Our pool dealers keep asking for a cordless robot that vacuums the floor of a private pool, for owners who don't want a cable or a hose in the water. Floor only, it needn't climb walls. I want us to build one: 20,000 a year, lower middle of the market, so piece cost counts in every choice, but it can't feel like a toy. We mould our own skimmers and fittings, so we have plastic and rubber presses, a toolroom and an assembly line. Around us are the usual suppliers for castings, sheet metal, extrusions, machined and powder-metal parts, cut sheet goods, boards, motors and cells.

It should do a floor of up to 100 m², 3 m deep, in one 90-minute run at 38 W, sealed to IP68. No remote and no map: it has to turn back from a wall by itself and not keep repeating the same line. It holds 4 litres of leaves and sand, and stops grains of 150 microns and up. It charges from the charger of our hand vacuum (12.6 V, 2.5 A, 5.5 x 2.1 mm barrel plug) in under five hours. Expect chlorinated water up to 30 °C and full sun.

The owner hauls it out with one hand while it's still full of water, and empties it without tools. The dirt mustn't run back into the pool on the way up. Dry, it may weigh 5 kg at most, and it must fit in 520 x 320 x 210 mm for the carton. Nobody's finger may reach anything that turns fast, also when it's open. Out of the water it should shut itself off.

## Design

## What one run has to deliver

The run takes 38 W x 1.5 h = 57 Wh. With a suction slot 130 mm wide, one pass over 100 m² is 770 m of track. Without a map the robot crosses its own path, so I want twice that: 1,540 m in 90 minutes, or 17 m a minute. I aim at 20.

At 3 m the water presses with 30 kPa. The worst mechanical load is the lift. The mass is set at 4.1 kg, and about 9 litres of water come up with it: 13.1 kg x 9.81 = 129 N. I take 130 N at the handle. A bin full of wet sand would add up to 4 kg, which the final sum must include.

## Pushing with the water that is pumped anyway

Driven wheels or tracks are the obvious choice. Under water the robot weighs only 7 to 10 N, so at a friction of 0.4 its wheels could push with 3 to 4 N. They would also need geared motors and more wet shaft seals beside the pump.

The pump's own jet does better. About 97 litres a minute through a clear 650 mm² leave at 2.5 m/s, and 1.62 kg/s x 2.5 m/s = 4 N. Without the finger grille in the duct, which takes about 0.7 of the pump's 5 kPa, it would be 4.7 N. A front of 0.286 x 0.19 m with a drag coefficient near 1 takes 3 N at 20 m a minute. The rest is for rolling. These are estimates, to be tested.

To reverse, one pump could feed a turning outlet, but that needs an actuator in the water. I use two pumps, one at each end, running one at a time. The second motor costs 220 g and one seal, and reversing becomes a matter of switching. A flap hangs over each outlet and falls shut, and the other pump's suction holds it on its seat.

## A flooded body round a dry pod

Sealing the whole body would add some 9 litres of displacement and call for 9 kg of ballast, against a limit of 5 kg. So shell and tray flood, and only a pod of 199 x 79 mm stays dry. The motors lie in line in it, with the battery between them.

The pod is PC-ABS V0 with walls of mostly 3 mm. On its 73 mm wide floor, 30 kPa gives about 0.5 x 0.03 x 73² / 3² = 9 MPa. The water presses the lid onto a 3 mm silicone cord in a groove 2.3 mm deep, a squeeze of 23%.

The robot displaces about 3.05 litres. Two stainless plates of 140 x 38 x 4 mm lie low in the tray, 0.17 kg each, so that it lands on its wheels. The jet's line is 101 mm above the floor: 4 N x 101 mm = 404 N mm of tipping, against 7 N x 159 mm = 1,110 N mm that hold it down if its weight in water acts midway between the axles.

## Propeller, motor and battery

Each 50 mm propeller sits directly on a 555-size brushed motor. It needs 0.07 N m at 3,800 rpm, which is 28 W at the shaft; the motor is rated for 0.07 and peaks at 0.13 N m. There is no reserve in the rating, so heat decides. About 10 W of losses go through a stainless mount that is wetted by the pumped water. At an estimated 4 K/W the can runs 40 K over the pool if one pump works alone. In a 30 °C pool that makes 70 °C, and the board stops the pumps at 60 °C in the pod, so a full run there has to be tested.

The 12.6 V charger fixes three lithium cells in series. Two rows of 2.5 Ah would hold 55 Wh, which is too little. Three rows hold 11.1 V x 7.5 Ah = 83 Wh and leave a third for ageing.

## New floor on every pass

A steering motor would be one more sealed drive. Instead the rear axle turns on a pivot 45 mm off its middle. When the robot reverses, drag on the wheels swings the axle to its other stop, 2.5° away from straight. With 318 mm between the axles, each pass curves at 318 / tan 2.5° = 7.3 m radius. The swing has about 15 N mm against 5 of friction, an estimate. The owner can add more curve with a thumb tab at each outlet, which turns two fins in the jet by up to 31°.

Two wheels carry a magnet past a Hall switch. At 53 rpm a pulse comes every 1.1 s; when the pulses stop, the robot is at a wall and the other pump takes over. A fluted roller at each end eases it along the wall.

## Dirt goes up and stays in

Water enters by two slots of 14 x 130 mm at about 0.45 m/s. Four soft blades, ending 2 mm above the pool's floor, lead dirt toward them. A filter bag at each pump would mean two things to empty. One flat mesh over the whole bin is simpler and has about 0.058 m² open, so the water rises through it at only 0.03 m/s. The mesh has 120 micron openings.

The bin's wall rises 15 mm past the seam, inside the shell, so a leaky seam is on the clean side. Round the front axle, which doesn't turn, a gap of up to 0.3 mm would let fine sand out. A 1.5 mm O-ring in each bin wall, squeezed by 20%, closes it. The hole round the rear pivot's screw head still leaves up to 0.2 mm and must be sealed too. On the way up, rubber flaps shut the inlets, and the water leaves through two drains behind fine mesh.

## Lifting and opening

The lift runs from the handle through the shell and two side latches to the tray. Each handle leg stands in a socket of the shell, which takes the moment; four screws share the pull, 130 / 4 = 33 N each. At an even share a latch takes at most 65 N, but one latch alone, with a jerk that doubles the pull, takes 260 N. With that load 5.8 mm from the 3 mm neck of its 36 mm wide hook, the stress is 260 x 5.8 x 6 / (36 x 3²) = 28 MPa, under half of acetal's yield of about 65 MPa. A neck of 1.75 mm would see 82 MPa and give way. The pull also bows the latch and tilts its hook toward opening; how far must still be worked out.

## How the pieces are made

At 20,000 a year nearly every plastic piece earns a mould. Shell, handle, panel and outlet rims are ASA for the sun. The shell has slides on four sides for its slots, arches and outlets; the tray is ABS with a slide at each wheel. Latches, outlet flaps, jet vanes, rollers and wheel bushes are acetal, which needs no grease in water. All four wheels come from one mould. Silicone seals, valves and keys are pressed; inlet flaps and meshes are die-cut.

Bare metal in the water, but for the charging socket under its cover, is 316 stainless: axles turned from 10 mm bar, weights and thrust washers stamped, motor mounts moulded from powder because of their stepped seats. The axle's tunnel has one constant section, so it is sawn from extruded tube.

Motors, lip seals, battery, switch, sockets, sensors, O-rings and fasteners are bought.

## Wires that never cross the seam

Everything electrical hangs in the shell, so tray and filter come away free. The board lies under the pod's lid, with its lamps below a window. Leads from the tub have loops, so they are plugged in with the lid held 80 mm off. The two wheel sensors plug into sealed M8 sockets in the pod's sides.

## Order of building and service

Seal, mount and motor are joined first. For each end in turn the pod gets a sensor socket and then this drive; next come battery, gasket and lid, and after that guards, propellers and ducts. The pod is screwed up into the shell, and the outlets snap in from outside. The tray gets its weights, flaps, rollers, tunnel, axles, O-rings and wheels, then the filter. The owner opens two latches, lifts off the shell and pulls the filter out by two tabs.

## Check against the brief

- Size: met, 466 x 286 x 190 mm of 520 x 320 x 210 over rollers, hub caps and handle.
- Dry mass: met, 4.1 of 5 kg.
- 90 minutes at 38 W: met on capacity, 57 of 83 Wh.
- 100 m²: to be tested. 1,800 m x 0.13 m sweeps 234 m², but the path is left to chance.
- Turning back and new lines: to be tested.
- 4 litres: met, about 4.2. The bin's plan of 0.079 m² x 57 mm gives 4.5, less 0.3 for what stands in it.
- 150 microns: met by the mesh, 120; missed at the hole round the rear pivot's screw head, up to 0.2 mm, until that is sealed.
- IP68 at 3 m: to be tested, above all the two shaft seals.
- Charging: met, 7.5 Ah / 2.5 A = 3 h plus the final taper, of five.
- One-hand lift: missed so far. In a level lift one hook's neck bears the whole pull with a jerk, but the screws are sized for an even share, the robot hangs nose-down from its rear handle, and the handle's sockets are not proven. A full robot could drop on a foot, so latches, screws and sockets must be worked out for that nose-down pull, with a jerk and all of it on one side, and thickened where they fall short. The model doesn't have this yet, and release waits for it.
- Emptying without tools: met, latches and filter tabs work by hand.
- Dirt kept in: to be tested. Held level, it drains in about a minute, longer if it hangs nose-down or the drain mesh clogs.
- Fingers: met. With the shell off, the guard's widest gap is 5.4 mm, too narrow even for a child's 8.6 mm test finger. Through an outlet, the blades lie 73 mm behind the opening, within reach of an 80 mm test finger that lifts the flap. So a grille of three bars and a post is moulded across the end of each duct, between propeller and vane. Its gaps are (20.5 - 3 x 1.2) / 4 = 4.2 mm, narrower than the guard's. It takes some thrust, so the speed has to be tested with it.
- Shut-off in air: two electrodes stop the pumps; to be tested.
- Chlorine and sun: to be tested. Handle, panel and outlet rims are ASA like the shell, because ABS weathers sooner; that matters most for the handle, which carries the lift. So do the latches, and chlorine and sun attack acetal: they need a stabilised grade, aged under load.
- Cost: not costed; pieces and moulds must be priced before release.
- Not a toy: to be judged on moulded samples.

Other weak spots: a blocked filter bows up until it leans on the pod, 4 mm above its grid. The grid must be worked out for that suction, 5 kPa x 0.079 m² of the bin's whole plan = 395 N. The nose roller meets a wall first only within about 4° of square; beyond that a wheel touches. If it sticks there, the roller must move forward.

design.py (build123d, millimetres) builds the pieces and their assembly, and ends with product, the parts list, where each made piece names the folder of its shop programs. Its other words: bodies: what moves as one, the first standing still; joins: how the copies of a body hold; joints: a tree, each at 0 in the pose drawn; after: joints that move first; holds_by: the pair that keeps a setting, or hand, or load; stops: copies that meet at the end of a range; followers: pushed along until they touch; rolls: how it runs on the floor; cables: drawn only; order: each copy with the way it comes from, and how far; show: about six seconds of the product at work; comes_out: pulls right out; along: threaded on before the wire is fixed; bends: pressed aside as the other moves; limbs: a latch, tab or flap that bends as part of its piece; carries: the load of its use; yearly: how many are made in a year; spec: the ratings, loads, sizes and flows of such a product; drives: what moves each axis. Part 1 of 3:

FILE: design.py
"""Cordless pool-floor cleaner: two water jets, one at each end, push it to and fro on four free wheels."""
import math
from bisect import bisect
from functools import cache
from itertools import accumulate

from build123d import *


# Body. x runs from the nose to the handle, and the body is symmetric about y = 0.
WALL, THIN = 2.5, 2
SEAM_Z, FLOOR_Z = 61, 9
FLOOR_TOP = FLOOR_Z + WALL
WELL_X, WELL_Y, ARCH_R = 88.5, 108, 69
BROW = [(172, 127.5), (192, 123), (230, 114)]  # lower edge of the wing over each wheel, (x, z)
WING_TIP_R, WING_TIP_Z, WING_TIP_YS = 36, 122, (110, 114)  # the arc in which that edge sweeps up toward the side: front, rear
FIN_END = 111.5  # where the tray's side ends under each wheel
AIR_SLOTS = [[(-44, 143.2), (-74, 143.6), (-74, 140.8), (-44, 142)],
             [(-77, 143.6), (-115, 144.4), (-115, 140.4), (-77, 140.7)],
             [(-119, 144.4), (-147, 144.6), (-152, 143.6), (-161, 140), (-160, 139.2), (-148, 140.6), (-119, 140.4)]]
AIR_SLOT_Y = 77
SLOT_COVER = [(-164, 74.5), (-40, 74.5), (-40, 87), (-70, 90), (-140, 90), (-152, 101), (-164, 101)]
SLOT_COVER_Z, SLOT_COVER_T, SLOT_COVER_GAP, SLOT_COVER_SCREWS = 133, 1.8, 0.15, [(-85, 70), (-135, 70)]
END_PANEL_Y, END_PANEL_Z, END_PANEL_DEEP = 71, 44, 3
END_RIBS, END_RIB_PITCH, END_RIB_W = 6, 21, 4

# Screws for plastics, A4 stainless
SCREW_D, PILOT, CLEAR, BOSS_D = 2.9, 2.3, 3.3, 6
PIN_D = 3  # hinge pins of latches and vanes
SEAT_L = 7  # the length of a moulded seat that goes without draft

# Wheels and axles
WHEEL_R, WHEEL_W, WHEEL_Y, AXLE_X, AXLE_Z = 60, 28, 112, 159, 60
LUGS, LUG_H, SPOKES, RIM_R = 16, 0.8, 5, 56.5
POCKET_FLOOR = [(10, 0.6), (20, 0.6), (38, 6), (41, 9.5), (43.5, 9.5), (46, 13), (66, 13)]  # (outward, depth)
POCKET_SKEW = -12
CAP_D, CAP_T, CAP_TOP = 23.4, 1.6, 31
CUP_FLOOR, CAP_LEGS = 21, 3
CAP_CATCH = CUP_FLOOR - CAP_TOP - 0.05
WHEEL_TURNS = {"front left": 91, "front right": 50, "rear left": 80, "rear right": 2}
AXLE_D, JOURNAL_D, BUSH_BORE, BUSH_D, BUSH_L, BUSH_FLANGE, BUSH_FLANGE_D = 10, 7.75, 8, 12, 6, 1.3, 16
HUB_COLLAR_D, HUB_COLLAR_L, BUSH_LEG_W = 10.8, 3, 4
BUSH_CATCH = (CUP_FLOOR + HUB_COLLAR_L) / 2 + 0.1
MAGNET_D, MAGNET_T, MAGNET_R, MAGNET_SUNK = 5, 2, 51.5, 0.8
SENSOR_ANGLES, SENSOR_Y = {"front": 29, "rear": 14}, 97.8  # on the magnet's track, so far inward of its top
SENSOR_H, SENSOR_EYE, SENSOR_PILOTS = 12, 9, (22, 19.5)  # the Hall element lies so far under the sensor's top
SHOULDER_Y, AXLE_END = 110.5, 134.6
AXLE_CORD, AXLE_GLAND_D, AXLE_GLAND_L = 1.5, 12.4, 1.8  # the O-ring round the front axle, in each wall of the bin, is squeezed by a fifth
AXLE_THREAD, AXLE_THREAD_DEEP, AXLE_DRILL, AXLE_DRILL_DEEP = 4, 9, 3.3, 13
PIVOT_D, PIVOT_HOLE, PIVOT_L, PIVOT_Y, SWING = 4, 4.2, 13, 45, 2.5
POST_TOP, POST_PILOT = AXLE_Z + AXLE_D / 2 - PIVOT_L - 0.5, 9
TUNNEL_W, TUNNEL_H, TUNNEL_T, TUNNEL_R, TUNNEL_HOLES = 27, 15, 1.8, 4, (4.1, 5.7)  # holes for the pivot's sleeve and for its screw's head
EAR_W, EAR_TOP = 38, 72
ROLLER_X, ROLLER_D, ROLLER_Z, ROLLER_H, FLUTES = (-209, 219), 38, 43, 17.5, 12
SPIGOT_D, SPIGOT_Z = 5.4, 3

# Inside the tray
MIDDLE_X = 11
INLET_X, INLET_W, INLET_L, INLET_TOP = 40, 14, 130, 24
STRIP_X, STRIP_W, STRIP_T, STRIP_PITCH, RUBBER_T = 55, 8, 2.5, 55, 1
DRAIN_Y, DRAIN_D, DRAIN_HOLES, DRAIN_PCD, STEM_D = 45, 34, 8, 19, 4
WEIGHT_X, WEIGHT_Z, WEIGHT_L, WEIGHT_W, WEIGHT_T, WEIGHT_PITCH, WEIGHT_HOLE = 100, 16, 140, 38, 4, 90, 6.5
SCRAPERS = [(-40, 101, -34), (78, 106, 37)]  # (x, y, angle) of the middle of each blade on the +y side
SCRAPER_L, SCRAPER_H, SCRAPER_FOOT, SCRAPER_PITCH, SCRAPER_HOLE_Y = 66, 7, 2, 40, -7.5
BIN_ENDS, BIN_Y, BIN_TOP, BIN_T, BIN_R, BIN_DRAFT, BIN_PLAY = (-188, 198), 106.4, 76, 1.4, 5, 0.55, 0.3  # the outside of the dirt bin's wall, at its top
BIN_WAIST = [(-39.5, BIN_Y), (-30, 101.1), (-20, 99.2), (-15, 97.4), (37, 97.4), (42, 99.2), (51, 100.8), (61, BIN_Y)]
LUG_XS, LUG_Y, LUG_T = (-178, -100, 100, 187), 46, 1.2
FILTER_Z, FILTER_T, MESH_T, FILTER_PITCH, FLANGE_Z = 69, 3, 0.2, 46, 73.8
LIP_INSET, SEAL_INSET, FLANGE_INSET, RIM_INSETS, MESH_INSET, BAND_INSET = 0.45, 3.4, 3.5, (6.6, 8.6), 9, 14  # from the outside of the bin's wall
SEAL_LIP_ROOT, SEAL_LIP_RISE, SEAL_LIP_T = 1.3, 1.6, 0.8
GRIP_TAB_YS, GRIP_TAB_H = (56, 84), 20

# Latches. They and their carriers are drawn about the hinge pin, with +y outward.
LATCH_W, LATCH_T, LATCH_HINGE, LATCH_SWING = 50, 3, (92, 102), 88
BOW_Y, BOW_Z, BOW_R = 101.4, 50, 420  # the arc that the side follows at the latch
LATCH_TIP_W, LATCH_TIP_Z, LATCH_TIP_Y, LATCH_TAPER_Z, LATCH_FLEX_Z = 29, 15, 97, 33, 59
KNUCKLE_R, KNUCKLE_W, LATCH_PIN_L = 6.2, 3.5, 60
LIP_Z, LIP_H, LIP_LAND, BAY_Y, HOOK_Y, HOOK_W, HOOK_T, CATCH = 42, 1.4, 3.3, 97.8, 88.2, 36, 3, 0.8
BAY_ENDS, BAY_FLARE = (-20, 38), 55  # the recess under the latch runs out into the wings at this angle
VENT_ZS, VENT_H, FRAME_W, FRAME_TOP = (117, 126.5), 5, 57, 131.5
CARRIER_SCREWS, CARRIER_FOOT, CARRIER_TOP = [(-24, 78), (24, 78)], BIN_TOP + BIN_PLAY, 132

# Handle, drawn flat: x across, y up its legs, its open back at z = 0.
HANDLE_AT, HANDLE_LEAN = (123, 151), 50
HANDLE_W, HANDLE_H, HANDLE_T, HANDLE_R, HANDLE_WALL, LEG_W, GRIP_H = 166, 51, 14, 32, 3.2, 23, 19
FINGER_PITCH, FINGER_R, FINGER_DEEP = 27, 20, 4
FOOT_Z, FOOT_X, HEEL_X, FOOT_FLOOR, FOOT_DRAFT, CHEEK_W = 133, 124, 138, 3, 0.6, 6.4  # each leg ends in an upright spigot
FOOT_Y, FOOT_SCREW_X, FOOT_PILOT_DEEP = (HANDLE_W - LEG_W) / 2, 132, 11
FOOT_SCREW_YS = [side * (FOOT_Y + way * (LEG_W - CHEEK_W) / 2) for side in (-1, 1) for way in (-1, 1)]
FOOT_RIB = [(98, 149), (122, 131), (140, 131), (170, 136), (170, 175), (98, 175)]

# Control panel: an arc of the roof, with window, button and port cover in a row.
PANEL_X, PANEL_Z, PANEL_R, PANEL_T = 10, 183.5, 265, 3
PANEL_ENDS, PANEL_W, OPENING_W = (-43, 70), 38, 23
NUB_X, NUB_W, WINDOW_ENDS, BUTTON_ENDS, COVER_ENDS, OPENING_END = -36, 12, (-32.5, 2.5), (3, 29), (30, 59), 63
WINDOW_RIBS = (-23.5, -16.5, -9.5)
FLASH = [(36, -0.8), (46.5, -3.2), (45.8, -0.8), (54, 0.8), (43.5, 3.2), (44.2, 0.8)]  # the charging sign, sunk in the port cover
PANEL_SCREWS = [(x, y) for x in (-28, 48) for y in (-15.5, 15.5)]
PANEL_BOSS_H = 3.5
TETHER_T, TETHER_W, TETHER_Z = 1.4, 6, 166.5
TETHER_BAR, TETHER_BAR_L, TETHER_BAR_H = 34, 6, 4  # wider than the panel's opening, and too high to slip between turret and roof

# Outlets, drawn about the middle of the opening with +x outward.
POD_X, JET_Z, OUTLET_X = 6, 101, 203
MOUTH = (48, 42, 20.5)  # width at the top and at the bottom, height
BEZEL_RIM, BEZEL_T, BEZEL_R = 5.6, 3.1, 170
COLLAR_T, COLLAR_L, LAP, LAP_T, LAP_LEAD, DUCT_PLAY = 2.6, 32, 5, 1.2, 3, 1.5
BEZEL_LEAN, BEZEL_DROP = {"front": 32, "rear": 21.5}, {"front": 1.7, "rear": 0}  # the rim's top is narrower where the face leans more
BEZEL_CATCH, BEZEL_ARM = -6.1, (-6.2, -0.8)  # x of the snap arms' barbs, z of their edges
FLAP_HINGE, FLAP_LEAN, FLAP_L, FLAP_T, FLAP_R, FLAP_PIN_D, FLAP_PIN_L = (-7.5, 7.6), 24, 15.6, 1.6, 2.3, 2, 52
VANE_X, VANE_R, VANE_T, TAB_R, TAB_W, VANE_SWING = -17, 17.5, 3.6, 25, 22, 31
VANE_Z, VANE_H, VANE_TOP = 0.2 - MOUTH[2] / 2, 18.95, 20.4
VANE_FIN_ENDS = (-10, 2)  # at full swing the fins stay behind the open flap's curl
RING_D, RING_CORD, RING_GAP, TRACK_Z = 5, 2, 1.45, -11.1  # the vane's friction ring, and the floor of the track in which it slides in

# Sealed pod, drawn about the middle of the motors' axis
POD_L, POD_W, POD_R, POD_T, POD_BOTTOM, POD_RIM = 199, 79, 7, 3, -25, 27
FLANGE, GASKET_D, GROOVE_W, GROOVE_DEEP, GASKET_OUT = 12.5, 3, 3.8, 2.3, 2
LID_SCREWS = [(x, y) for x in (-75, -25, 25, 75) for y in (-48, 48)] + [(x, y) for x in (-108, 108) for y in (-20, 20)]
HANGERS = [(x, side * y) for x, y in ((-56, 70), (56, 76)) for side in (-1, 1)]
SHOULDER_Z, ROOF_Z, TURRET_Z, ROOF_ENDS, ROOF_W = 40, 65, 70.5, (-56, 62), 69
WINDOW_Z = JET_Z + ROOF_Z - 1
SWITCH_X, JACK_X, ELECTRODES = 10, 39, [(-78, -22), (-78, 22)]
TURRET_R, TURRET_T = 12.25, 1.75  # inside, it takes a box spanner 20 across
PORT_X, PORT_Z, PORT_HOLE, PORT_L, PLUG_L = 60, 2, 8.2, 11, 26  # M8 sensor connector, IEC 61076-2-104
MOTOR_X, MOTOR_D, MOTOR_L, MOTOR_PILOT, MOTOR_PITCH, SHAFT_D, SHAFT_FLATS = 99, 36, 57, 13, 25, 3.175, 2.2  # RS-555 can motor
MOUNT_D, MOUNT_L, MOUNT_FLOOR, MOUNT_FLANGE_D, MOUNT_SCREW_Y = 37, 4, 2.5, 43, 25.3
MOUNT_CORD, GLAND_D, GLAND_L = 2, 40, 2.7  # the O-ring round a motor mount is squeezed by a quarter
SEAL_Z, SEAL_D, SEAL_W, SEAL_OVERSIZE = 4.5, 14, 5, 0.3
PROP_X, PROP_D, HUB_D, HUB_L, BLADES, BLADE_SPAN, BLADE_PITCH, BLADE_T = 117.5, 50, 11, 14, 3, 84, 38, 1.8
THRUST_D, THRUST_T, SHAFT_PLAY = 9, 1, 0.03
SHAFT_THREAD = (PROP_X - MOTOR_X + HUB_L - 2, PROP_X - MOTOR_X + HUB_L + 5.8)
GUARD_X, GUARD_T, GUARD_RINGS, GUARD_SPOKES, GUARD_BAR, STUD_H = 112.5, 3, (6.6, 13.2, 19.8), 8, 1.6, 1.2
DUCT_X, DUCT_BORE, DUCT_T, DUCT_STRAIGHT, DUCT_SCREW_Y = GUARD_X + GUARD_T, 52, 2.4, 17, 33
GRILLE_L, GRILLE_BAR = 3, 1.2  # the bars across the duct's narrow end
DUCT_L = OUTLET_X - COLLAR_L - DUCT_PLAY - DUCT_X
CELL_D, PACK_L, PAD_T = 18.3, 70, 3
PACK_W, PACK_Z = 55, POD_BOTTOM + POD_T + 2
BOARD_ENDS, BOARD_W, BOARD_T, BOARD_Z = (-51, 57), 57, 1.6, 46.4
BOARD_HOLES = [(x, y) for x in (-46, 52) for y in (-24, 24)]
BOARD_NOTCH, BOARD_HOLE = (5, 14), 3.2
VH_PITCH, XH_PITCH, VH_PLUG, XH_PLUG = 3.96, 2.5, 16.5, 9.8  # JST VH and XH: pitch, and height when mated
POWER_SOCKETS = {"battery": (36, -14), "rear motor": (36, 14), "front motor": (-36, -14)}
SENSOR_SOCKETS = {"front": (-46, 0), "rear": (46, 0)}
SIGNAL_SOCKETS = {"electrodes": (-36, 14), "charger": (46, -12), "switch": (46, 12)}
JACK_H, JACK_GROOVE = 5, (0.8, 2.2)
BUTTON_Z, BUTTON_H, BUTTON_T, BUTTON_GAP, BUTTON_TRAVEL = 81.2, 5.1, 1.9, 0.9, 1.5
POWER_WIRE, SIGNAL_WIRE, SENSOR_CABLE = 1.8, 1.2, 2  # 18 AWG, 22 AWG, three cores of 30 AWG


# Bonnet, deck and tail: rows from nose to tail, each from the middle outward, as (x, y, z).
DECK = [
    [(-212, 15, 56), (-210, 42, 56), (-208, 57, 56), (-209, 65, 56), (-217, 74, 56), (-218, 78, 56), (-217, 88, 56), (-216, 112, 56), (-213, 150, 56)],
    [(-209, 15, 75), (-207, 42, 75), (-205, 56, 75), (-206, 64, 75), (-216, 73, 76), (-217, 77, 76), (-216, 87, 76), (-215, 112, 76), (-211, 150, 74)],
    [(-198, 15, 96), (-197, 41, 96), (-194, 55, 95), (-195, 63, 96), (-209, 72, 98), (-210, 76, 99), (-210, 86, 99), (-210, 112, 99), (-205, 150, 96)],
    [(-183, 15, 118), (-182, 40, 117), (-179, 53, 113), (-181, 61, 115), (-194, 70, 121), (-195, 74, 122), (-195, 85, 122), (-195, 112, 121), (-186, 150, 112)],
    [(-166, 15, 134), (-165, 39, 131), (-163, 51, 128), (-165, 59, 130), (-175, 68, 138), (-176, 72, 139), (-176, 84, 139), (-176, 112, 137), (-170, 150, 124)],
    [(-146, 15, 146), (-146, 38, 143), (-145, 50, 140), (-146, 58, 141), (-152, 66, 148), (-153, 71, 149), (-153, 84, 148), (-153, 112, 146), (-150, 150, 134)],
    [(-122, 15, 155), (-122, 38, 151), (-122, 50, 148), (-122, 58, 147), (-123, 66, 149), (-123, 72, 149), (-123, 84, 148), (-123, 112, 146), (-123, 150, 136)],
    [(-85, 15, 155), (-85, 38, 152), (-85, 52, 150), (-85, 61, 148), (-85, 69, 148), (-85, 76, 148), (-85, 85, 147), (-85, 112, 144), (-85, 150, 134)],
    [(-35, 15, 151), (-35, 40, 150), (-35, 55, 149), (-35, 65, 148), (-35, 73, 147), (-35, 80, 146), (-35, 87, 144), (-35, 110, 139), (-35, 150, 128)],
    [(25, 15, 151), (25, 42, 150), (25, 58, 149), (25, 68, 148), (25, 76, 147), (25, 82, 146), (25, 89, 144), (25, 108, 139), (25, 150, 128)],
    [(85, 15, 152), (85, 42, 151), (85, 60, 150), (85, 70, 149), (85, 77, 148), (85, 83, 146), (85, 90, 144), (85, 108, 140), (85, 150, 129)],
    [(128, 15, 151), (128, 42, 151), (128, 60, 150), (128, 71, 150), (128, 78, 150), (128, 84, 149), (128, 91, 147), (128, 108, 142), (128, 150, 131)],
    [(157, 15, 147), (157, 42, 146), (157, 60, 145), (157, 72, 144), (157, 79, 144), (157, 85, 146), (157, 92, 144), (157, 108, 141), (157, 150, 131)],
    [(180, 15, 138), (179, 42, 137), (178, 60, 136), (177, 73, 135), (177, 80, 134), (179, 86, 137), (179, 93, 136), (179, 110, 134), (175, 150, 126)],
    [(198, 15, 121), (197, 42, 121), (195, 60, 119), (193, 74, 118), (192, 82, 118), (195, 88, 120), (195, 95, 119), (195, 110, 119), (190, 150, 112)],
    [(208, 15, 99), (208, 42, 99), (205, 60, 98), (203, 76, 97), (202, 84, 97), (206, 90, 98), (206, 97, 98), (206, 110, 98), (202, 150, 96)],
    [(212, 15, 85), (211, 42, 84), (209, 61, 83), (207, 78, 81), (206, 86, 80), (210, 92, 81), (210, 98, 81), (210, 110, 81), (207, 150, 81)],
    [(213, 15, 80), (212, 42, 79), (210, 61, 77), (208, 78, 75), (207, 86, 74), (211, 92, 75), (211, 98, 75), (211, 110, 75), (208, 150, 75)],
    [(217, 15, 75), (216, 42, 74), (215, 61, 72), (213, 78, 70), (212, 86, 69), (212, 92, 69), (212, 98, 69), (212, 110, 69), (209, 150, 69)],
    [(218, 15, 56), (217, 42, 56), (216, 61, 56), (215, 78, 56), (214, 86, 56), (214, 92, 56), (214, 98, 56), (213, 110, 56), (210, 150, 56)],
]
# Side of the shell: at each height a plan outline of (x, y) from nose to tail, with the flat of the front wing, the waist and the rear flare.
FLANK = {
    54: [(-240, 130), (-160, 133), (-91, 133), (-54, 129), (-50, 128), (-47, 124), (-37, 109), (-27, 102), (-12, 102), (34, 102), (47, 103), (58, 110), (88, 136), (94, 138), (165, 138), (240, 136)],
    80: [(-240, 128), (-160, 132), (-93, 132), (-55, 128), (-51, 127), (-48, 123), (-38, 108), (-28, 101), (-13, 101), (36, 101), (51, 102), (63, 110), (92, 135), (98, 137), (165, 137), (240, 134)],
    104: [(-240, 126), (-162, 131), (-98, 131), (-62, 127), (-58, 126), (-54, 122), (-41, 106), (-30, 99), (-15, 99), (40, 99), (59, 100), (73, 108), (104, 134), (110, 136), (165, 136), (240, 132)],
    124: [(-240, 124), (-165, 129), (-112, 130), (-82, 126), (-77, 125), (-71, 121), (-47, 102), (-34, 96), (-18, 96), (45, 96), (69, 98), (85, 106), (121, 133), (128, 135), (168, 135), (240, 130)],
    134: [(-240, 122), (-170, 128), (-130, 129), (-104, 126), (-98, 125), (-90, 120), (-54, 98), (-39, 94), (-20, 94), (48, 94), (75, 96), (93, 104), (127, 131), (134, 134), (170, 134), (240, 129)],
    142: [(-240, 116), (-180, 121), (-150, 122), (-130, 121), (-122, 119), (-108, 112), (-60, 93), (-43, 90), (-22, 89), (50, 89), (79, 92), (98, 100), (132, 126), (140, 131), (175, 131), (240, 126)],
    162: [(-240, 92), (-195, 96), (-172, 96), (-156, 95), (-146, 93), (-130, 86), (-70, 68), (-50, 65), (-25, 63), (55, 64), (87, 67), (108, 76), (142, 106), (151, 112), (185, 113), (240, 109)],
}
# Dome: rows from its blunt front to the handle, each from the roof over the rail down to the blend at its foot.
DOME = [
    [(-133, 8, 146), (-132, 18, 145), (-131, 28, 144), (-129, 35, 143), (-127, 40, 142), (-124, 45, 141), (-120, 50, 140)],
    [(-124, 7, 154), (-123, 16, 153), (-122, 25, 152), (-121, 31, 152), (-120, 36, 151), (-118, 40, 150), (-114, 51, 143)],
    [(-122, 7, 163), (-121, 15, 163), (-120, 23, 163), (-118, 29, 163), (-115, 35, 162), (-112, 42, 151), (-108, 54, 143)],
    [(-115, 7, 163), (-114, 16, 163), (-113, 25, 163), (-111, 33, 165), (-108, 39, 164), (-105, 46, 150), (-102, 57, 143)],
    [(-90, 9, 167), (-90, 24, 167), (-90, 34, 166), (-89, 42, 170), (-88, 48, 169), (-87, 54, 149), (-86, 66, 143)],
    [(-55, 12, 174), (-55, 30, 174), (-55, 43, 173), (-55, 52, 179), (-55, 58, 177), (-55, 63, 148), (-55, 75, 143)],
    [(-5, 13, 182), (-5, 34, 181), (-5, 50, 180), (-5, 60, 186), (-5, 66, 184), (-5, 71, 148), (-5, 83, 142)],
    [(48, 14, 180), (48, 37, 179), (48, 55, 178), (48, 65, 185), (48, 71, 183), (48, 76, 148), (48, 86, 142)],
    [(90, 14, 169), (90, 38, 168), (90, 58, 167), (90, 68, 174), (90, 74, 172), (90, 78, 149), (90, 88, 142)],
    [(116, 14, 155), (116, 38, 155), (116, 59, 155), (116, 69, 160), (116, 76, 158), (116, 80, 149), (116, 90, 143)],
    [(138, 14, 142), (138, 38, 142), (138, 59, 142), (138, 69, 143), (138, 76, 143), (138, 82, 141), (138, 91, 139)],
]
# Hollow for the fingers under the handle.
HOLLOW = [
    [(96, 14, 173), (96, 38, 173), (96, 50, 173), (96, 56, 175), (96, 60, 184)],
    [(108, 14, 158), (108, 38, 158), (108, 50, 158), (108, 55, 160), (108, 59, 176)],
    [(128, 14, 143), (128, 38, 143), (128, 49, 143), (128, 54, 145), (128, 59, 166)],
    [(148, 14, 133), (148, 36, 133), (148, 47, 133), (148, 52, 135), (148, 57, 160)],
    [(162, 14, 129), (162, 34, 129), (161, 44, 129), (161, 49, 131), (163, 55, 158)],
    [(168, 14, 130), (167, 34, 130), (166, 44, 130), (166, 48, 134), (169, 54, 158)],
    [(174, 14, 158), (174, 34, 158), (173, 44, 158), (173, 49, 159), (174, 53, 163)],
]
# Scoop on each front wing, in whose step the long air slot lies.
SCOOP = [
    [(-154, 74, 166), (-161, 83, 164), (-167, 92, 162), (-174, 104, 160), (-180, 122, 159), (-186, 150, 158)],
    [(-147, 75, 164), (-151, 86, 141), (-157, 92, 138), (-163, 104, 137), (-168, 122, 138), (-173, 150, 139)],
    [(-140, 75, 164), (-142, 83, 140), (-146, 90, 139), (-152, 104, 138), (-157, 122, 139), (-162, 150, 140)],
    [(-118, 75, 164), (-118, 82, 139), (-118, 89, 139), (-120, 104, 139), (-122, 122, 139), (-124, 150, 139)],
    [(-76, 77, 164), (-76, 84, 140), (-76, 90, 139), (-76, 104, 139), (-76, 122, 139), (-76, 150, 139)],
    [(-42, 79, 164), (-42, 86, 142), (-42, 91, 141), (-42, 104, 141), (-42, 122, 141), (-42, 150, 141)],
    [(-15, 81, 168), (-15, 88, 150), (-15, 93, 149), (-15, 104, 149), (-15, 122, 149), (-15, 150, 149)],
]
# Tray: its side as for the shell, and its ends as (x, y) from the middle outward at each height.
TRAY_FLANK = {
    4: [(-240, 122), (-160, 125), (-105, 125), (-75, 124), (-70, 123), (-65, 119), (-44, 102), (-30, 94), (-14, 93), (36, 93), (52, 96), (66, 103), (104, 129), (112, 133), (165, 133), (240, 131)],
    30: [(-240, 128), (-160, 131), (-95, 131), (-59, 127), (-55, 126), (-51, 122), (-39, 107), (-28, 100), (-13, 100), (35, 100), (49, 101), (61, 108), (93, 133), (100, 136), (165, 136), (240, 134)],
    66: FLANK[54],
}
TRAY_NOSE = {
    4: [(-176, 15), (-175, 42), (-173, 57), (-174, 65), (-180, 74), (-181, 80), (-181, 88), (-180, 108), (-177, 150)],
    20: [(-197, 15), (-195, 42), (-193, 57), (-194, 65), (-202, 74), (-203, 80), (-202, 88), (-201, 108), (-198, 150)],
    42: [(-210, 15), (-208, 42), (-206, 57), (-207, 65), (-215, 74), (-216, 80), (-215, 88), (-214, 108), (-211, 150)],
    66: [(x, y) for x, y, z in DECK[0]],
}
TRAY_TAIL = {
    4: [(181, 15), (180, 42), (179, 61), (178, 78), (177, 86), (177, 92), (177, 98), (176, 108), (173, 150)],
    20: [(203, 15), (202, 42), (201, 61), (200, 78), (199, 86), (199, 92), (199, 98), (198, 108), (195, 150)],
    42: [(216, 15), (215, 42), (214, 61), (213, 78), (212, 86), (212, 92), (212, 98), (211, 108), (208, 150)],
    66: [(x, y) for x, y, z in DECK[-1]],
}


def levels(table):
    return [[(x, y, z) for x, y in row] for z, row in table.items()]


def both_sides(rows):
    return [[(x, -y, z) for x, y, z in row[::-1]] + row for row in rows]


def rounded_off(points, steps=24):
    """Points on the smooth curve that rounds the corners of a control polygon."""
    joints = [points[0], *((a + b) / 2 for a, b in zip(points[1:-2], points[2:-1])), points[-1]]
    shares = [k / steps for k in range(steps)]
    return [a * (1 - t) ** 2 + c * 2 * t * (1 - t) + b * t * t for a, c, b in zip(joints, points[1:], joints[1:]) for t in shares] + [points[-1]]


def evenly(rows, count):
    """Rows at even steps: a loft through uneven sections bulges."""
    run = [0, *accumulate(sum((q - p).length for p, q in zip(a, b)) for a, b in zip(rows, rows[1:]))]
    spots = [(bisect(run, s := run[-1] * k / count) - 1, s) for k in range(count)]
    return [[p + (q - p) * ((s - run[i]) / (run[i + 1] - run[i])) for p, q in zip(rows[i], rows[i + 1])] for i, s in spots] + [rows[-1]]


def backed(rows, depth, way, count=32):
    """The solid behind a styled face: the face is sunk by depth, lofted through its rows and extruded along way."""
    net, way = [[Vector(p) for p in row] for row in rows], Vector(way)
    facets = {(i, j): (net[i + 1][j + 1] - net[i][j]).cross(net[i][j + 1] - net[i + 1][j]).normalized() for i in range(len(net) - 1) for j in range(len(net[0]) - 1)}

    def sunk(i, j):
        near = [facets[key] for key in ((i - 1, j - 1), (i - 1, j), (i, j - 1), (i, j)) if key in facets]
        normal = sum(near, Vector()) / len(near)
        return net[i][j] + normal * math.copysign(1, normal.dot(way)) * depth / normal.length ** 2

    lines = [rounded_off([sunk(i, j) for i in range(len(net))]) for j in range(len(net[0]))]
    knots = [0, 0, *range(len(lines) - 1), len(lines) - 2, len(lines) - 2]
    face = Shell.make_loft([Wire(Edge.make_bspline(row, knots, 2)) for row in evenly(list(zip(*lines)), count)]).face()
    return Solid.extrude(face, way)


def pair(shape):
    return [shape, shape.mirror(Plane.XZ)]


@cache
def flank(depth):
    return backed(levels(FLANK), depth, (0, -300, 0))


@cache
def scoop(depth):
    return backed(SCOOP, -depth, (0, 0, 60))


@cache
def dome(depth):
    return backed(both_sides(DOME), depth, (0, 0, -50), 64)


@cache
def deck(depth):
    return backed(both_sides(DECK), depth, (0, 0, -120), 90)


@cache
def shell_form(depth):
    """The solid shape of the shell, depth under its skin."""
    with BuildPart() as form:
        add(deck(depth))
        split(bisect_by=Plane.XY.offset(SEAM_Z - (depth > 0)))
        for side in pair(flank(depth)):
            add(side, mode=Mode.INTERSECT)
        add(dome(depth))
        add(backed(both_sides(HOLLOW), -depth, (0, 0, 60)), mode=Mode.SUBTRACT)
        add(pair(scoop(depth)), mode=Mode.SUBTRACT)
    return form.part.solid()


@cache
def tray_end(rear, depth):
    return backed(both_sides(levels(TRAY_TAIL if rear else TRAY_NOSE)), depth, (-460 if rear else 460, 0, 0))


@cache
def tray_flank(depth):
    return backed(levels(TRAY_FLANK), depth, (0, -300, 0))


@cache
def tray_form(depth):
    """The solid shape of the tray, depth under its skin."""
    with BuildPart() as form:
        add(block(-230, 230, -145, 145, FLOOR_Z + depth, SEAM_Z + (depth > 0)))
        for bound in (tray_end(False, depth), tray_end(True, depth), *pair(tray_flank(depth))):
            add(bound, mode=Mode.INTERSECT)
    return form.part.solid()


def block(x0, x1, y0, y1, z0, z1):
    return Solid.make_box(abs(x1 - x0), abs(y1 - y0), abs(z1 - z0), Plane((min(x0, x1), min(y0, y1), min(z0, z1))))


def peg(d, tip, root, draft=0.0):
    """A round boss, pin or hole: d across at its tip, growing toward its root by the draft."""
    way = Vector(root) - Vector(tip)
    grown = way.length * math.tan(math.radians(draft))
    plane = Plane(tip, z_dir=way)
    return Solid.make_cone(d / 2, d / 2 + grown, way.length, plane) if draft else Solid.make_cylinder(d / 2, way.length, plane)


def pilot(mouth_at, z):
    """The cored hole for a screw that cuts its own thread, from its mouth straight up or down to z."""
    x, y, z0 = mouth_at
    return peg(PILOT + 0.1 - 2 * abs(z - z0) * math.tan(math.radians(0.55)), (x, y, z), (x, y, z0), 0.55)


def pad(x0, x1, y0, y1, z0, z1, draft=1.0, r=0.0):
    """A block with these sizes at z0, which narrows toward z1 by the draft (or widens, if that is negative)."""
    if draft < 0:
        g = abs(z1 - z0) * math.tan(math.radians(-draft))
        return pad(min(x0, x1) - g, max(x0, x1) + g, min(y0, y1) - g, max(y0, y1) + g, z1, z0, -draft, r and r + g)
    with BuildPart() as part:
        with BuildSketch(Plane(((x0 + x1) / 2, (y0 + y1) / 2, z0), x_dir=(1, 0, 0), z_dir=(0, 0, z1 - z0))):
            RectangleRounded(abs(x1 - x0), abs(y1 - y0), r) if r else Rectangle(abs(x1 - x0), abs(y1 - y0))
        extrude(amount=abs(z1 - z0), taper=draft)
    return part.part.solid()


def outline(points, r=0.0):
    """A flat face with these corners, rounded to r."""
    with BuildSketch() as sketch:
        Polygon(*(points if sum(a[0] * b[1] - a[1] * b[0] for a, b in zip(points, [*points[1:], points[0]])) > 0 else points[::-1]), align=None)
        if r:
            fillet(sketch.vertices(), r)
    return sketch.sketch.face()


def along_x(face, x0, x1):
    """A face drawn in (y, z), extruded from x0 to x1."""
    return Solid.extrude(Plane.YZ.offset(x0) * face, (x1 - x0, 0, 0))


def along_y(face, y0, y1):
    """A face drawn in (x, z), extruded from y0 to y1."""
    return Solid.extrude(Plane.XZ.offset(-y0) * face, (0, y1 - y0, 0))


def along_z(face, z0, z1):
    return Solid.extrude(Plane.XY.offset(z0) * face, (0, 0, z1 - z0))


def turned(points):
    """A solid of revolution about z, from its half section in (r, z)."""
    return Solid.revolve(Plane.XZ * outline(points), 360, Axis.Z)


def four(shape):
    return [copy for half in pair(shape) for copy in (half, half.mirror(Plane.YZ))]


def roof(depth):
    """All that lies more than depth under the top of the control panel."""
    return peg(2 * (PANEL_R - depth), (PANEL_X, -40, PANEL_Z - PANEL_R), (PANEL_X, 40, PANEL_Z - PANEL_R))


def roof_z(x, depth):
    return PANEL_Z - PANEL_R + math.sqrt((PANEL_R - depth) ** 2 - (x - PANEL_X) ** 2)


def bow(depth):
    """All that lies more than depth inside the arc of the side at the latch."""
    return peg(2 * (BOW_R - depth), (-60, BOW_Y - BOW_R, BOW_Z), (80, BOW_Y - BOW_R, BOW_Z))


def bow_y(z):
    return BOW_Y - BOW_R + math.sqrt(BOW_R ** 2 - (z - BOW_Z) ** 2)


def bezel_face(end, depth):
    """All that lies more than depth behind the face of a bezel."""
    x, z = (-BEZEL_R * f(math.radians(BEZEL_LEAN[end])) for f in (math.cos, math.sin))
    return peg(2 * (BEZEL_R - depth), (x, -50, z), (x, 50, z))


def mouth(grown, r, drop=0.0):
    """The section of an outlet in (y, z), grown all round, with its top edge dropped."""
    top, bottom, high = MOUTH
    lean = (top - bottom) / 2 / high
    return outline([(side * ((top + bottom) / 4 + grown + up * lean * (high / 2 + grown)), up * (high / 2 + grown) - drop * (up > 0)) for side, up in ((1, -1), (1, 1), (-1, 1), (-1, -1))], r)


def funnel(section, x0, x1, draft=0.6):
    """A face drawn in (y, z) at x0, which narrows toward x1 by the draft."""
    return Solid.extrude_taper(Plane.YZ.offset(x0) * section, (x1 - x0, 0, 0), draft)


def panel_outline(grown=0.0):
    with BuildSketch() as sketch:
        nose, tail = PANEL_ENDS[0] - grown, PANEL_ENDS[1] - 22
        with Locations((nose, 0)):
            Rectangle(tail - nose, PANEL_W + 2 * grown, align=(Align.MIN, Align.CENTER))
        fillet(sketch.vertices().group_by(Axis.X)[0], 9 + grown)
        with Locations((tail, 0)):
            Ellipse(22 + grown, PANEL_W / 2 + grown)
    return sketch.sketch.face()


def panel_opening(grown=0.0):
    with BuildSketch() as sketch:
        add(window_outline(grown))
        with Locations((WINDOW_ENDS[1] - 5, 0)):
            Rectangle(OPENING_END - 10 - WINDOW_ENDS[1] + 5, OPENING_W + 2 * grown, align=(Align.MIN, Align.CENTER))
        with Locations((OPENING_END - 10, 0)):
            Ellipse(10 + grown, OPENING_W / 2 + grown)
    return sketch.sketch.face()


def window_outline(grown):
    """The shape of a battery, with its terminal toward the nose."""
    half = [(WINDOW_ENDS[1] + grown, OPENING_W / 2 + grown), (WINDOW_ENDS[0] - grown, OPENING_W / 2 + grown), (WINDOW_ENDS[0] - grown, NUB_W / 2 + grown), (NUB_X - grown, NUB_W / 2 + grown)]
    return outline(half + [(x, -y) for x, y in half[::-1]], 0.8)


def bin_outline(inset, waist=BIN_WAIST):
    """The plan of the dirt bin, inset from the outside of its wall."""
    half = [(BIN_ENDS[0], BIN_Y), *waist, (BIN_ENDS[1], BIN_Y)]
    with BuildSketch() as sketch:
        add(outline(half + [(x, -y) for x, y in half[::-1]]))
        if inset:
            offset(amount=-inset, kind=Kind.INTERSECTION)
        fillet(sketch.vertices(), max(BIN_R - inset, 2))
    return sketch.sketch.face()


def bin_prism(inset, z0, z1, draft, waist=BIN_WAIST):
    """That plan at z0, which narrows toward z1 by the draft (or widens, if that is negative)."""
    return Solid.make_loft([Pos(0, 0, z) * bin_outline(inset + abs(z - z0) * math.tan(math.radians(draft)), waist).outer_wire() for z in (z0, z1)], ruled=True)


POD = Location((POD_X, 0, JET_Z))
ENDS = {"front": POD * Rot(0, 0, 180), "rear": POD}
OUTLETS = {end: place * Pos(OUTLET_X, 0, 0) for end, place in ENDS.items()}
SIDES = {"left": Location((MIDDLE_X, 0, 0), (0, 0, 180)), "right": Location((MIDDLE_X, 0, 0))}
HINGE = Pos(0, *LATCH_HINGE)
HANDLE = Location(Plane((HANDLE_AT[0], 0, HANDLE_AT[1]), x_dir=(0, -1, 0), z_dir=(-math.sin(math.radians(HANDLE_LEAN)), 0, math.cos(math.radians(HANDLE_LEAN))))) * Pos(0, 0, -HANDLE_T)
SCRAPER_PLACES = [Location((x, side * y, FLOOR_Z), (0, 0, turn if side > 0 else 180 - turn)) for x, y, turn in SCRAPERS for side in (1, -1)]
SCRAPER_SCREWS = [(place * Pos(x, SCRAPER_HOLE_Y)).position for place in SCRAPER_PLACES for x in (-SCRAPER_PITCH / 2, SCRAPER_PITCH / 2)]
STRIP_SCREWS = [(MIDDLE_X + x, y) for x in (-STRIP_X, STRIP_X) for y in (-STRIP_PITCH, 0, STRIP_PITCH)]
WEIGHT_SCREWS = [(MIDDLE_X + x, y) for x in (-WEIGHT_X, WEIGHT_X) for y in (-WEIGHT_PITCH / 2, WEIGHT_PITCH / 2)]
COVER_SCREWS = [Vector(x, side * y, SLOT_COVER_Z + SLOT_COVER_T) for side in (-1, 1) for x, y in SLOT_COVER_SCREWS]
MAGNET = Rot(0, 0, POCKET_SKEW) * Pos(MAGNET_R, 0, MAGNET_SUNK)
SENSORS = [Rot(0, 0, turn) * Pos(AXLE_X - MAGNET_R * math.sin(math.radians(a)), SENSOR_Y, AXLE_Z + MAGNET_R * math.cos(math.radians(a)) + SENSOR_EYE) for turn, a in zip((180, 0), SENSOR_ANGLES.values())]
SENSOR_SCREWS = [place.position for place in SENSORS]
PORT = Pos(0, POD_W / 2 - POD_T, POD_RIM) * Rot(-91, 0, 0) * Pos(PORT_X, POD_RIM - PORT_Z, 0)  # on the inside of the pod's drafted wall, with z outward


# Shell
def wheel_arch():
    """The side view of the opening for one wheel, at +x and +y."""
    with BuildSketch() as sketch:
        with Locations((AXLE_X, AXLE_Z)):
            Circle(ARCH_R)
        add(outline([(AXLE_X, -10), (BROW[-1][0], -10), *BROW[::-1], (AXLE_X, BROW[0][1])]))
    return along_y(sketch.sketch.face(), WELL_Y - 10, 160)


def wing_tips():
    """What is taken off under the four wings' tips."""
    reach, z = 24, WING_TIP_Z + WING_TIP_R
    return [copy for way, y in zip((-1, 1), WING_TIP_YS) for copy in pair(block(way * AXLE_X, way * 215, y, y + reach, 110, 135).cut(peg(2 * WING_TIP_R, (0, y, z), (way * 220, y, z))))]


def shell_well(grown):
    return pad(WELL_X - grown, 260, WELL_Y - grown, 180, SEAM_Z - 2, 160, -0.55 if grown else 0.55, 2 + grown)


@cache
def shell_wells():
    """The four wheel wells: each is open downward and through its arch."""
    with BuildPart() as wells:
        add(four(shell_well(0)))
        add(shell_form(WALL).fuse(*four(wheel_arch()), *wing_tips()), mode=Mode.INTERSECT)
    return wells.part


def foot_socket(grown, z, r=0.0):
    """The socket for the handle's spigot on the +y side, from z upward; grown by a wall, its bulge inside."""
    play = 0.1 + grown
    return pad(FOOT_X - play, HEEL_X + play, FOOT_Y - LEG_W / 2 - play, FOOT_Y + LEG_W / 2 + play, z, 170, -FOOT_DRAFT, r)


@cache
def shell_room():
    """The inside of the shell, round its well walls, bosses, ribs and the square ledges on which the bezels catch"""
    with BuildPart() as room:
        add(shell_form(WALL))
        add(four(shell_well(THIN)), mode=Mode.SUBTRACT)
        for side in SIDES.values():
            add(side * block(-FRAME_W / 2 - 4, FRAME_W / 2 + 4, 85, 105, SEAM_Z - 2, 142).cut(bow(WALL)), mode=Mode.SUBTRACT)
        bosses = [Vector(POD_X + x, y, JET_Z + POD_RIM + POD_T) for x, y in HANGERS] + COVER_SCREWS
        bosses += [(side * Pos(x, y, CARRIER_TOP)).position for side in SIDES.values() for x, y in CARRIER_SCREWS]
        add([peg(BOSS_D, at, at + (0, 0, 45), 0.75).cut(pilot(at, at.Z + deep)) for at, deep in [*((at, 22) for at in bosses), *zip(SENSOR_SCREWS, SENSOR_PILOTS)]], mode=Mode.SUBTRACT)
        add(pair(foot_socket(WALL, FOOT_Z - FOOT_FLOOR, 2)), mode=Mode.SUBTRACT)
        add([along_y(outline(FOOT_RIB), y - 2, y + 2) & pad(90, 180, y - 0.6, y + 0.6, FOOT_Z - FOOT_FLOOR, 180, -0.55) for y in FOOT_SCREW_YS], mode=Mode.SUBTRACT)
        add([peg(8.6, (x, y, roof_z(x, PANEL_T) - PANEL_BOSS_H - 1.8), (x, y, 190), 1) for x, y in PANEL_SCREWS], mode=Mode.SUBTRACT)
        add([rib for x in LUG_XS for rib in pair(pad(x - LUG_T / 2, x + LUG_T / 2, WELL_Y - 8, WELL_Y - 1, BIN_TOP, 150, -0.5))], mode=Mode.SUBTRACT)
        ledge = pad(BEZEL_CATCH + 0.3, 4, MOUTH[1] / 2 + 1, MOUTH[0] / 2 + COLLAR_T + 0.6, BEZEL_ARM[0] - 0.3, 6, -0.6)
        add([place * copy for place in OUTLETS.values() for copy in pair(ledge)], mode=Mode.SUBTRACT)
    return room.part


def shell_top_cuts():
    """Seats and holes that open upward: for the panel and the handle's feet."""
    cuts = [along_z(panel_outline(0.2), 165, 190).cut(roof(PANEL_T)), along_z(panel_opening(0.3), 165, 190)]
    for x, y in PANEL_SCREWS:
        floor = roof_z(x, PANEL_T) - PANEL_BOSS_H
        cuts += [peg(5.3, (x, y, floor), (x, y, 190), 1), peg(2.5, (x, y, floor - 3), (x, y, 190))]
    behind_the_leg = HANDLE * block(-FOOT_Y - LEG_W / 2, -FOOT_Y + LEG_W / 2, 4, 25, -0.3, HANDLE_T / 2)
    holes = [peg(CLEAR, (FOOT_SCREW_X, y, FOOT_Z - FOOT_FLOOR - 1), (FOOT_SCREW_X, y, FOOT_Z + 5)) for y in FOOT_SCREW_YS]
    return cuts + pair(foot_socket(0, FOOT_Z).fuse(behind_the_leg)) + holes


def shell_rim_cuts():
    """In the lower edge: a rebate that laps the bin's wall, and notches that the tray's axle ears locate"""
    notch = pad(AXLE_X - EAR_W / 2 - 0.5, AXLE_X + EAR_W / 2 + 0.5, WELL_Y - 6, WELL_Y + 3, SEAM_Z - 1, EAR_TOP + BIN_PLAY, 2)
    return [bin_prism(-BIN_PLAY, BIN_TOP + BIN_PLAY, SEAM_Z - 1, -BIN_DRAFT).fuse(*four(notch))]


def shell_side_cuts(reach=130):
    """On the +y side: the sunk frame with its two slots, the latch's window, and the long air slot."""
    x0, x1 = MIDDLE_X - LATCH_W / 2, MIDDLE_X + LATCH_W / 2
    frame = along_y(outline([(MIDDLE_X - FRAME_W / 2, SEAM_Z - 4), (MIDDLE_X + FRAME_W / 2, SEAM_Z - 4), (MIDDLE_X + FRAME_W / 2, FRAME_TOP), (MIDDLE_X - FRAME_W / 2, FRAME_TOP)], 3), 85, reach).cut(bow(0))
    window = block(x0 - 0.5, x1 + 0.5, 90, reach, SEAM_Z - 4, LATCH_HINGE[1] + KNUCKLE_R + 0.5)
    vents = [along_y(outline([(x0, z - VENT_H / 2), (x1, z - VENT_H / 2), (x1, z + VENT_H / 2), (x0, z + VENT_H / 2)], 0.8), 89, reach) for z in VENT_ZS]
    return [frame.fuse(window, *vents), *(along_y(outline(slot), AIR_SLOT_Y, reach) for slot in AIR_SLOTS)]


def shell_outlet_cut(end, reach=25):
    """The seat for a bezel and the hole for its collar."""
    seat = along_x(mouth(BEZEL_RIM + 0.2, 6.2, BEZEL_DROP[end]), -25, reach).cut(bezel_face(end, BEZEL_T))
    hole = along_x(mouth(COLLAR_T + 0.15, COLLAR_T + 1), -25, reach).cut(bezel_face(end, 9.5))
    return OUTLETS[end] * seat.fuse(hole)


def make_shell():
    """Deck, flanks and dome as one moulding. Its creases are sharp where two styled faces meet"""
    with BuildPart() as shell:
        add(shell_form(0))
        add(shell_room(), mode=Mode.SUBTRACT)
        add(shell_wells(), mode=Mode.SUBTRACT)
        add(shell_top_cuts() + shell_rim_cuts(), mode=Mode.SUBTRACT)
        add([copy for cut in shell_side_cuts() for copy in pair(cut)], mode=Mode.SUBTRACT)
        add([shell_outlet_cut(end) for end in ENDS], mode=Mode.SUBTRACT)
    return shell.part


def make_right_slot_cover():
    """A trough under the air slot: air escapes over its rim, but the pump draws little water past the inlets"""
    floor, plan = SLOT_COVER_Z + SLOT_COVER_T, outline(SLOT_COVER, 3)
    with BuildPart() as cover:
        extrude(Pos(0, 0, SLOT_COVER_Z) * plan, 16, taper=0.75)
        with BuildSketch(Plane.XY.offset(floor)):
            add(plan)
            offset(amount=-SLOT_COVER_T)
        extrude(amount=16, taper=-0.75, mode=Mode.SUBTRACT)
        add(Pos(0, 0, -SLOT_COVER_GAP) * shell_form(WALL), mode=Mode.INTERSECT)
        for x, y in SLOT_COVER_SCREWS:
            add(pad(x - 5, x + 5, y - 4.5, SLOT_COVER[0][1] + 1.2, SLOT_COVER_Z, floor, 1, 1))
            add(peg(CLEAR, (x, y, SLOT_COVER_Z), (x, y, floor)), mode=Mode.SUBTRACT)
    return cover.part


def make_left_slot_cover():
    with BuildPart() as cover:
        add(mirror(make_right_slot_cover(), Plane.XZ, mode=Mode.PRIVATE))
    return cover.part


# Tray
def end_panel(rear, grown, ribbed):
    """The sunk panel in an end of the tray; grown by a wall, its bulge inside."""
    x0, x1 = (150, 240) if rear else (-240, -150)
    with BuildPart() as panel:
        add(pad(x0, x1, -END_PANEL_Y - grown, END_PANEL_Y + grown, END_PANEL_Z + grown, 0, -1))
        if ribbed:
            with GridLocations(0, END_RIB_PITCH, 1, END_RIBS):
                add(pad(x0 - 5, x1 + 5, -END_RIB_W / 2, END_RIB_W / 2, END_PANEL_Z + 1, -1, 0.75), mode=Mode.SUBTRACT)
        add(tray_end(rear, END_PANEL_DEEP + grown), mode=Mode.SUBTRACT)
    return panel.part

def latch_bay(grown):
    """The recess under a latch on the +y side, with the lip that the hook catches; grown by a wall, its bulge inside."""
    x0, x1 = MIDDLE_X - LATCH_W / 2 - 0.6 - grown, MIDDLE_X + LATCH_W / 2 + 0.6 + grown
    upper = pad(x0, x1, BAY_Y - grown, 125, SEAM_Z + 2, 0, -0.75)
    back, deep, top = HOOK_Y - 1, 28, LIP_Z + LIP_H + grown
    flare = deep / math.tan(math.radians(BAY_FLARE))
    with BuildSketch(Plane.XY.offset(top)) as plan:
        add(outline([(BAY_ENDS[0], back), (BAY_ENDS[1], back), (BAY_ENDS[1] + flare, back + deep), (BAY_ENDS[0] - flare, back + deep)], 3))
        if grown:
            offset(amount=grown)
    lower = extrude(plan.sketch, top, dir=(0, 0, -1), taper=-1.5, mode=Mode.PRIVATE)
    lip = along_x(outline([(HOOK_Y + 1.2, LIP_Z + LIP_H), (HOOK_Y + 3, LIP_Z), (HOOK_Y + 3 + LIP_LAND, LIP_Z), (BAY_Y - 0.6, LIP_Z + LIP_H)]), x0 + 4, x1 - 4)
    return upper.fuse(lower if grown else lower.cut(lip))


def roller_post(x):
    """Bracket and hollow post of a guide roller"""
    base = ROLLER_Z - 0.3
    with BuildPart() as post:
        add([peg(14, (x, 0, base - WALL), (x, 0, base)), block(x, x - math.copysign(16, x), -7, 7, base - WALL, base)])
        add(tray_end(x > 0, END_PANEL_DEEP + WALL / 2), mode=Mode.SUBTRACT)
        add(peg(11, (x, 0, base + 11), (x, 0, base - 1), 1))
    return post.part


def tray_recesses():
    return [end_panel(False, 0, True), end_panel(True, 0, True), *pair(latch_bay(0))]


def tray_holes():
    """What opens downward: inlets, drains, the hollows of the posts and the scrapers' screw holes"""
    cuts = [pad(x - INLET_W / 2, x + INLET_W / 2, -INLET_L / 2, INLET_L / 2, INLET_TOP, FLOOR_Z - 1, -3, 3) for x in (MIDDLE_X - INLET_X, MIDDLE_X + INLET_X)]
    for y in (-DRAIN_Y, DRAIN_Y):
        spots = [(0, 0, STEM_D), *((place.position.X, place.position.Y, 5) for place in PolarLocations(DRAIN_PCD / 2, DRAIN_HOLES).local_locations)]
        cuts += [peg(d, (MIDDLE_X + u, y + v, FLOOR_Z - 1), (MIDDLE_X + u, y + v, FLOOR_TOP)) for u, v, d in spots]
    cuts += [peg(4.4, (x, PIVOT_Y, POST_TOP - POST_PILOT - THIN), (x, PIVOT_Y, FLOOR_Z - 1), 3) for x in (-AXLE_X, AXLE_X)]
    for x in ROLLER_X:
        cuts += [peg(7.6, (x, 0, ROLLER_Z + SPIGOT_Z + 0.3), (x, 0, ROLLER_Z - 3), 1), peg(SPIGOT_D + 0.3, (x, 0, ROLLER_Z + SPIGOT_Z), (x, 0, ROLLER_Z + 10.7), 0.55)]
    return cuts + [pilot(at - (0, 0, 1), at.Z + 9) for at in SCRAPER_SCREWS]


def tunnel_section(grown):
    with BuildSketch() as sketch:
        RectangleRounded(TUNNEL_W + 2 * grown, TUNNEL_H + 2 * grown, TUNNEL_R + grown)
    return sketch.sketch.face()


def tray_side_cuts(side, reach=150):
    """On one side (1 or -1): the wheel wells beyond the fins, a hole for the front axle with its O-ring's seat, and one for the rear axle's tunnel."""
    y0, y1 = side * (BIN_Y - BIN_T - 1), side * (WELL_Y + 1)
    gland = peg(AXLE_GLAND_D, (-AXLE_X, side * (WELL_Y - AXLE_GLAND_L), AXLE_Z), (-AXLE_X, y1, AXLE_Z))
    seats = [[peg(AXLE_D + 0.3, (-AXLE_X, y0, AXLE_Z), (-AXLE_X, y1, AXLE_Z)), gland], [along_y(Pos(AXLE_X, AXLE_Z) * tunnel_section(0.15), y0, y1)]]
    return [block(way * FIN_END, way * 240, side * WELL_Y, side * reach, 0, EAR_TOP).fuse(*seat) for way, seat in zip((-1, 1), seats)]


def tray_well(grown):
    return pad(WELL_X - grown, 260, WELL_Y - grown, 180, SEAM_Z + 2, 0, 0.5 if not grown else -0.5, 2 + grown)


@cache
def tray_wells():
    """The pockets ahead of the fins' ends, open upward and through the arch."""
    with BuildPart() as wells:
        add(four(tray_well(0) & block(0, FIN_END, 0, 200, 0, 70)))
        add(tray_form(WALL).fuse(*four(wheel_arch())), mode=Mode.INTERSECT)
    return wells.part


def roller_pockets():
    """At a hard bump the post bends, and the roller's top bears on the wall of its pocket."""
    return [peg(ROLLER_D + 1, (x, 0, ROLLER_Z - 0.3), (x, 0, SEAM_Z + 1), 1) for x in ROLLER_X]


@cache
def bin_room():
    """The inside of the dirt bin, round the lugs that carry the filter"""
    (x0, x1), half, reach, waist_y = BIN_ENDS, LUG_T / 2, RIM_INSETS[1], min(y for _, y in BIN_WAIST)
    lugs = [pad(x - half, x + half, y - reach, y, FILTER_Z, 0, -0.55) for x, y in [*((x, BIN_Y) for x in LUG_XS), (MIDDLE_X, waist_y)]]
    lugs += [pad(a, b, LUG_Y - half, LUG_Y + half, FILTER_Z, 0, -0.55) for a, b in ((x0, x0 + reach), (x1 - reach, x1))]
    return bin_prism(BIN_T, BIN_TOP, 0, BIN_DRAFT).cut(*(copy for lug in lugs for copy in pair(lug)))


def bin_collar():
    """The bin's wall rises past the seam, inside the shell, so that seam and roller pockets lie on the filter's clean side"""
    with BuildPart() as collar:
        add(bin_prism(0, BIN_TOP, SEAM_Z, -BIN_DRAFT))
        add([bin_room(), bin_prism(BIN_T - 0.6, BIN_TOP, BIN_TOP - 1.5, 30)], mode=Mode.SUBTRACT)
    return collar.part


@cache
def tray_room():
    """The inside of the tray, round the bin's wall and what bulges into it"""
    with BuildPart() as room:
        add(tray_form(WALL))
        add(bin_prism(0, BIN_TOP, 0, -BIN_DRAFT, waist=()).cut(bin_room()), mode=Mode.SUBTRACT)
        add(four(tray_well(THIN + 0.2)) + pair(latch_bay(WALL)), mode=Mode.SUBTRACT)
        add([end_panel(False, WALL, False), end_panel(True, WALL, False)], mode=Mode.SUBTRACT)
        add([peg(ROLLER_D + 5.8, (x, 0, SEAM_Z + 2), (x, 0, FLOOR_Z), 0.5).cut(peg(ROLLER_D + 1.4, (x, 0, FLOOR_Z - 1), (x, 0, SEAM_Z + 3), 0.5)) for x in ROLLER_X], mode=Mode.SUBTRACT)
    return room.part


def tray_fittings():
    """What stands in the tray: roller posts, inlet chimneys, ledges, bosses, closed plinths for the weights, and axle ears"""
    root, parts = FLOOR_TOP - 1, [roller_post(x) for x in ROLLER_X]
    for way in (-1, 1):
        x, ledge = MIDDLE_X + way * INLET_X, MIDDLE_X + way * (STRIP_X + 1.5)
        parts.append(pad(x - INLET_W / 2 - THIN, x + INLET_W / 2 + THIN, -INLET_L / 2 - THIN, INLET_L / 2 + THIN, INLET_TOP, root, -3, 3 + THIN))
        parts.append(pad(ledge - 0.7, ledge + 0.7, -INLET_L / 2 - THIN, INLET_L / 2 + THIN, INLET_TOP, root, -1))
        plinth = lambda inset, draft: Pos(MIDDLE_X + way * WEIGHT_X, 0) * pad(inset - WEIGHT_W / 2, WEIGHT_W / 2 - inset, inset - WEIGHT_L / 2, WEIGHT_L / 2 - inset, WEIGHT_Z, root, draft, WEIGHT_T - inset)
        parts.append(plinth(0.5, -1).cut(plinth(1.9, 1)))
        post = (way * AXLE_X, PIVOT_Y, POST_TOP)
        parts.append(peg(7.6, post, (way * AXLE_X, PIVOT_Y, root), 3).cut(pilot(post, POST_TOP - POST_PILOT)))
    parts += [peg(BOSS_D, (x, y, INLET_TOP), (x, y, root), 1).cut(pilot((x, y, INLET_TOP), FLOOR_TOP)) for x, y in STRIP_SCREWS]
    for x, y in WEIGHT_SCREWS:
        top = WEIGHT_Z + WEIGHT_T - 0.2
        parts.append(peg(BOSS_D, (x, y, top), (x, y, root), 1).cut(pilot((x, y, top), FLOOR_TOP - 0.7)))
    parts += [peg(BOSS_D - 0.5, at + (0, 0, 10.8), at + (0, 0, 1), 1) for at in SCRAPER_SCREWS]
    return parts + four(pad(AXLE_X - EAR_W / 2 + 0.4, AXLE_X + EAR_W / 2 - 0.4, BIN_Y - 0.5, WELL_Y + 2, EAR_TOP, SEAM_Z, -1))


def make_tray():
    with BuildPart() as tray:
        add(tray_form(0))
        add(tray_room(), mode=Mode.SUBTRACT)
        add(tray_wells(), mode=Mode.SUBTRACT)
        add(tray_recesses(), mode=Mode.SUBTRACT)
        add(roller_pockets(), mode=Mode.SUBTRACT)
        add([bin_collar(), *tray_fittings()])
        add(tray_holes(), mode=Mode.SUBTRACT)
        add(tray_side_cuts(1) + tray_side_cuts(-1), mode=Mode.SUBTRACT)
    return tray.part


# Wheels, axles and rollers
def wheel_pocket(grown):
    """One pocket between two spokes, with its ramp and steps; grown by a wall, its bulge on the back."""
    step = 360 / SPOKES
    edge = lambda r: Vector(r, 1.3).rotate(Axis.Z, -step)
    with BuildPart() as pocket:
        with BuildSketch(Plane.XY.offset(WHEEL_W + 1)) as plan:
            add(outline([(19.5, -1.3), (75, -1.3), (70, -60), tuple(edge(75))[:2], tuple(edge(36))[:2]]))
            Circle(RIM_R, mode=Mode.INTERSECT)
            fillet(plan.vertices(), 1.8)
            if grown:
                offset(amount=grown)
        extrude(amount=-20, taper=1.5)
        with BuildSketch(Plane.XZ.rotated((0, 0, POCKET_SKEW))) as floor:
            add(outline([(u, WHEEL_W - deep) for u, deep in POCKET_FLOOR] + [(POCKET_FLOOR[-1][0], WHEEL_W + 5), (POCKET_FLOOR[0][0], WHEEL_W + 5)]))
            fillet([corner for corner in floor.vertices() if 21 < corner.X < 60], 1.5)
            if grown:
                offset(amount=grown)
        extrude(amount=70, both=True, mode=Mode.INTERSECT)
    return pocket.part


def tread_recess():
    """Two recesses of the tread, which open toward the wheel's sides."""
    middle, ring = WHEEL_W / 2, [(WHEEL_R - LUG_H - 0.4, -1), (WHEEL_R - LUG_H, WHEEL_W / 2), (WHEEL_R - LUG_H - 0.4, WHEEL_W + 1), (70, WHEEL_W + 1), (70, -1)]
    blocks = [along_x(outline([(-6.5, middle + way * 2), (6.5, middle + way * 2), (11.2, middle + way * 16), (-11.2, middle + way * 16)], 1.5), 50, 65) for way in (-1, 1)]
    return [part & turned(ring) for part in blocks]


def cap_windows():
    """Where the cap's legs pass the floor of the hub; with the shell off, a screwdriver frees them from behind"""
    return [place * block(9, CAP_D / 2 + 1.1, -3, 3, CUP_FLOOR - 3, CUP_FLOOR).fuse(block(9, CAP_D / 2 - 0.3, -3, 3, CUP_FLOOR, CUP_FLOOR + 1)) for place in PolarLocations(0, CAP_LEGS).local_locations]


def magnet_boss():
    """Behind the deepest step of one pocket; the magnet is potted in its mouth"""
    root, r = WHEEL_W - POCKET_FLOOR[-1][1] - THIN + 0.5, MAGNET_D / 2
    return MAGNET * turned([(r + 0.1, -MAGNET_SUNK), (r + 1.3, -MAGNET_SUNK), (r + 1.45, root - MAGNET_SUNK), (r - 0.4, root - MAGNET_SUNK), (r - 0.25, MAGNET_T), (r + 0.1, MAGNET_T)])
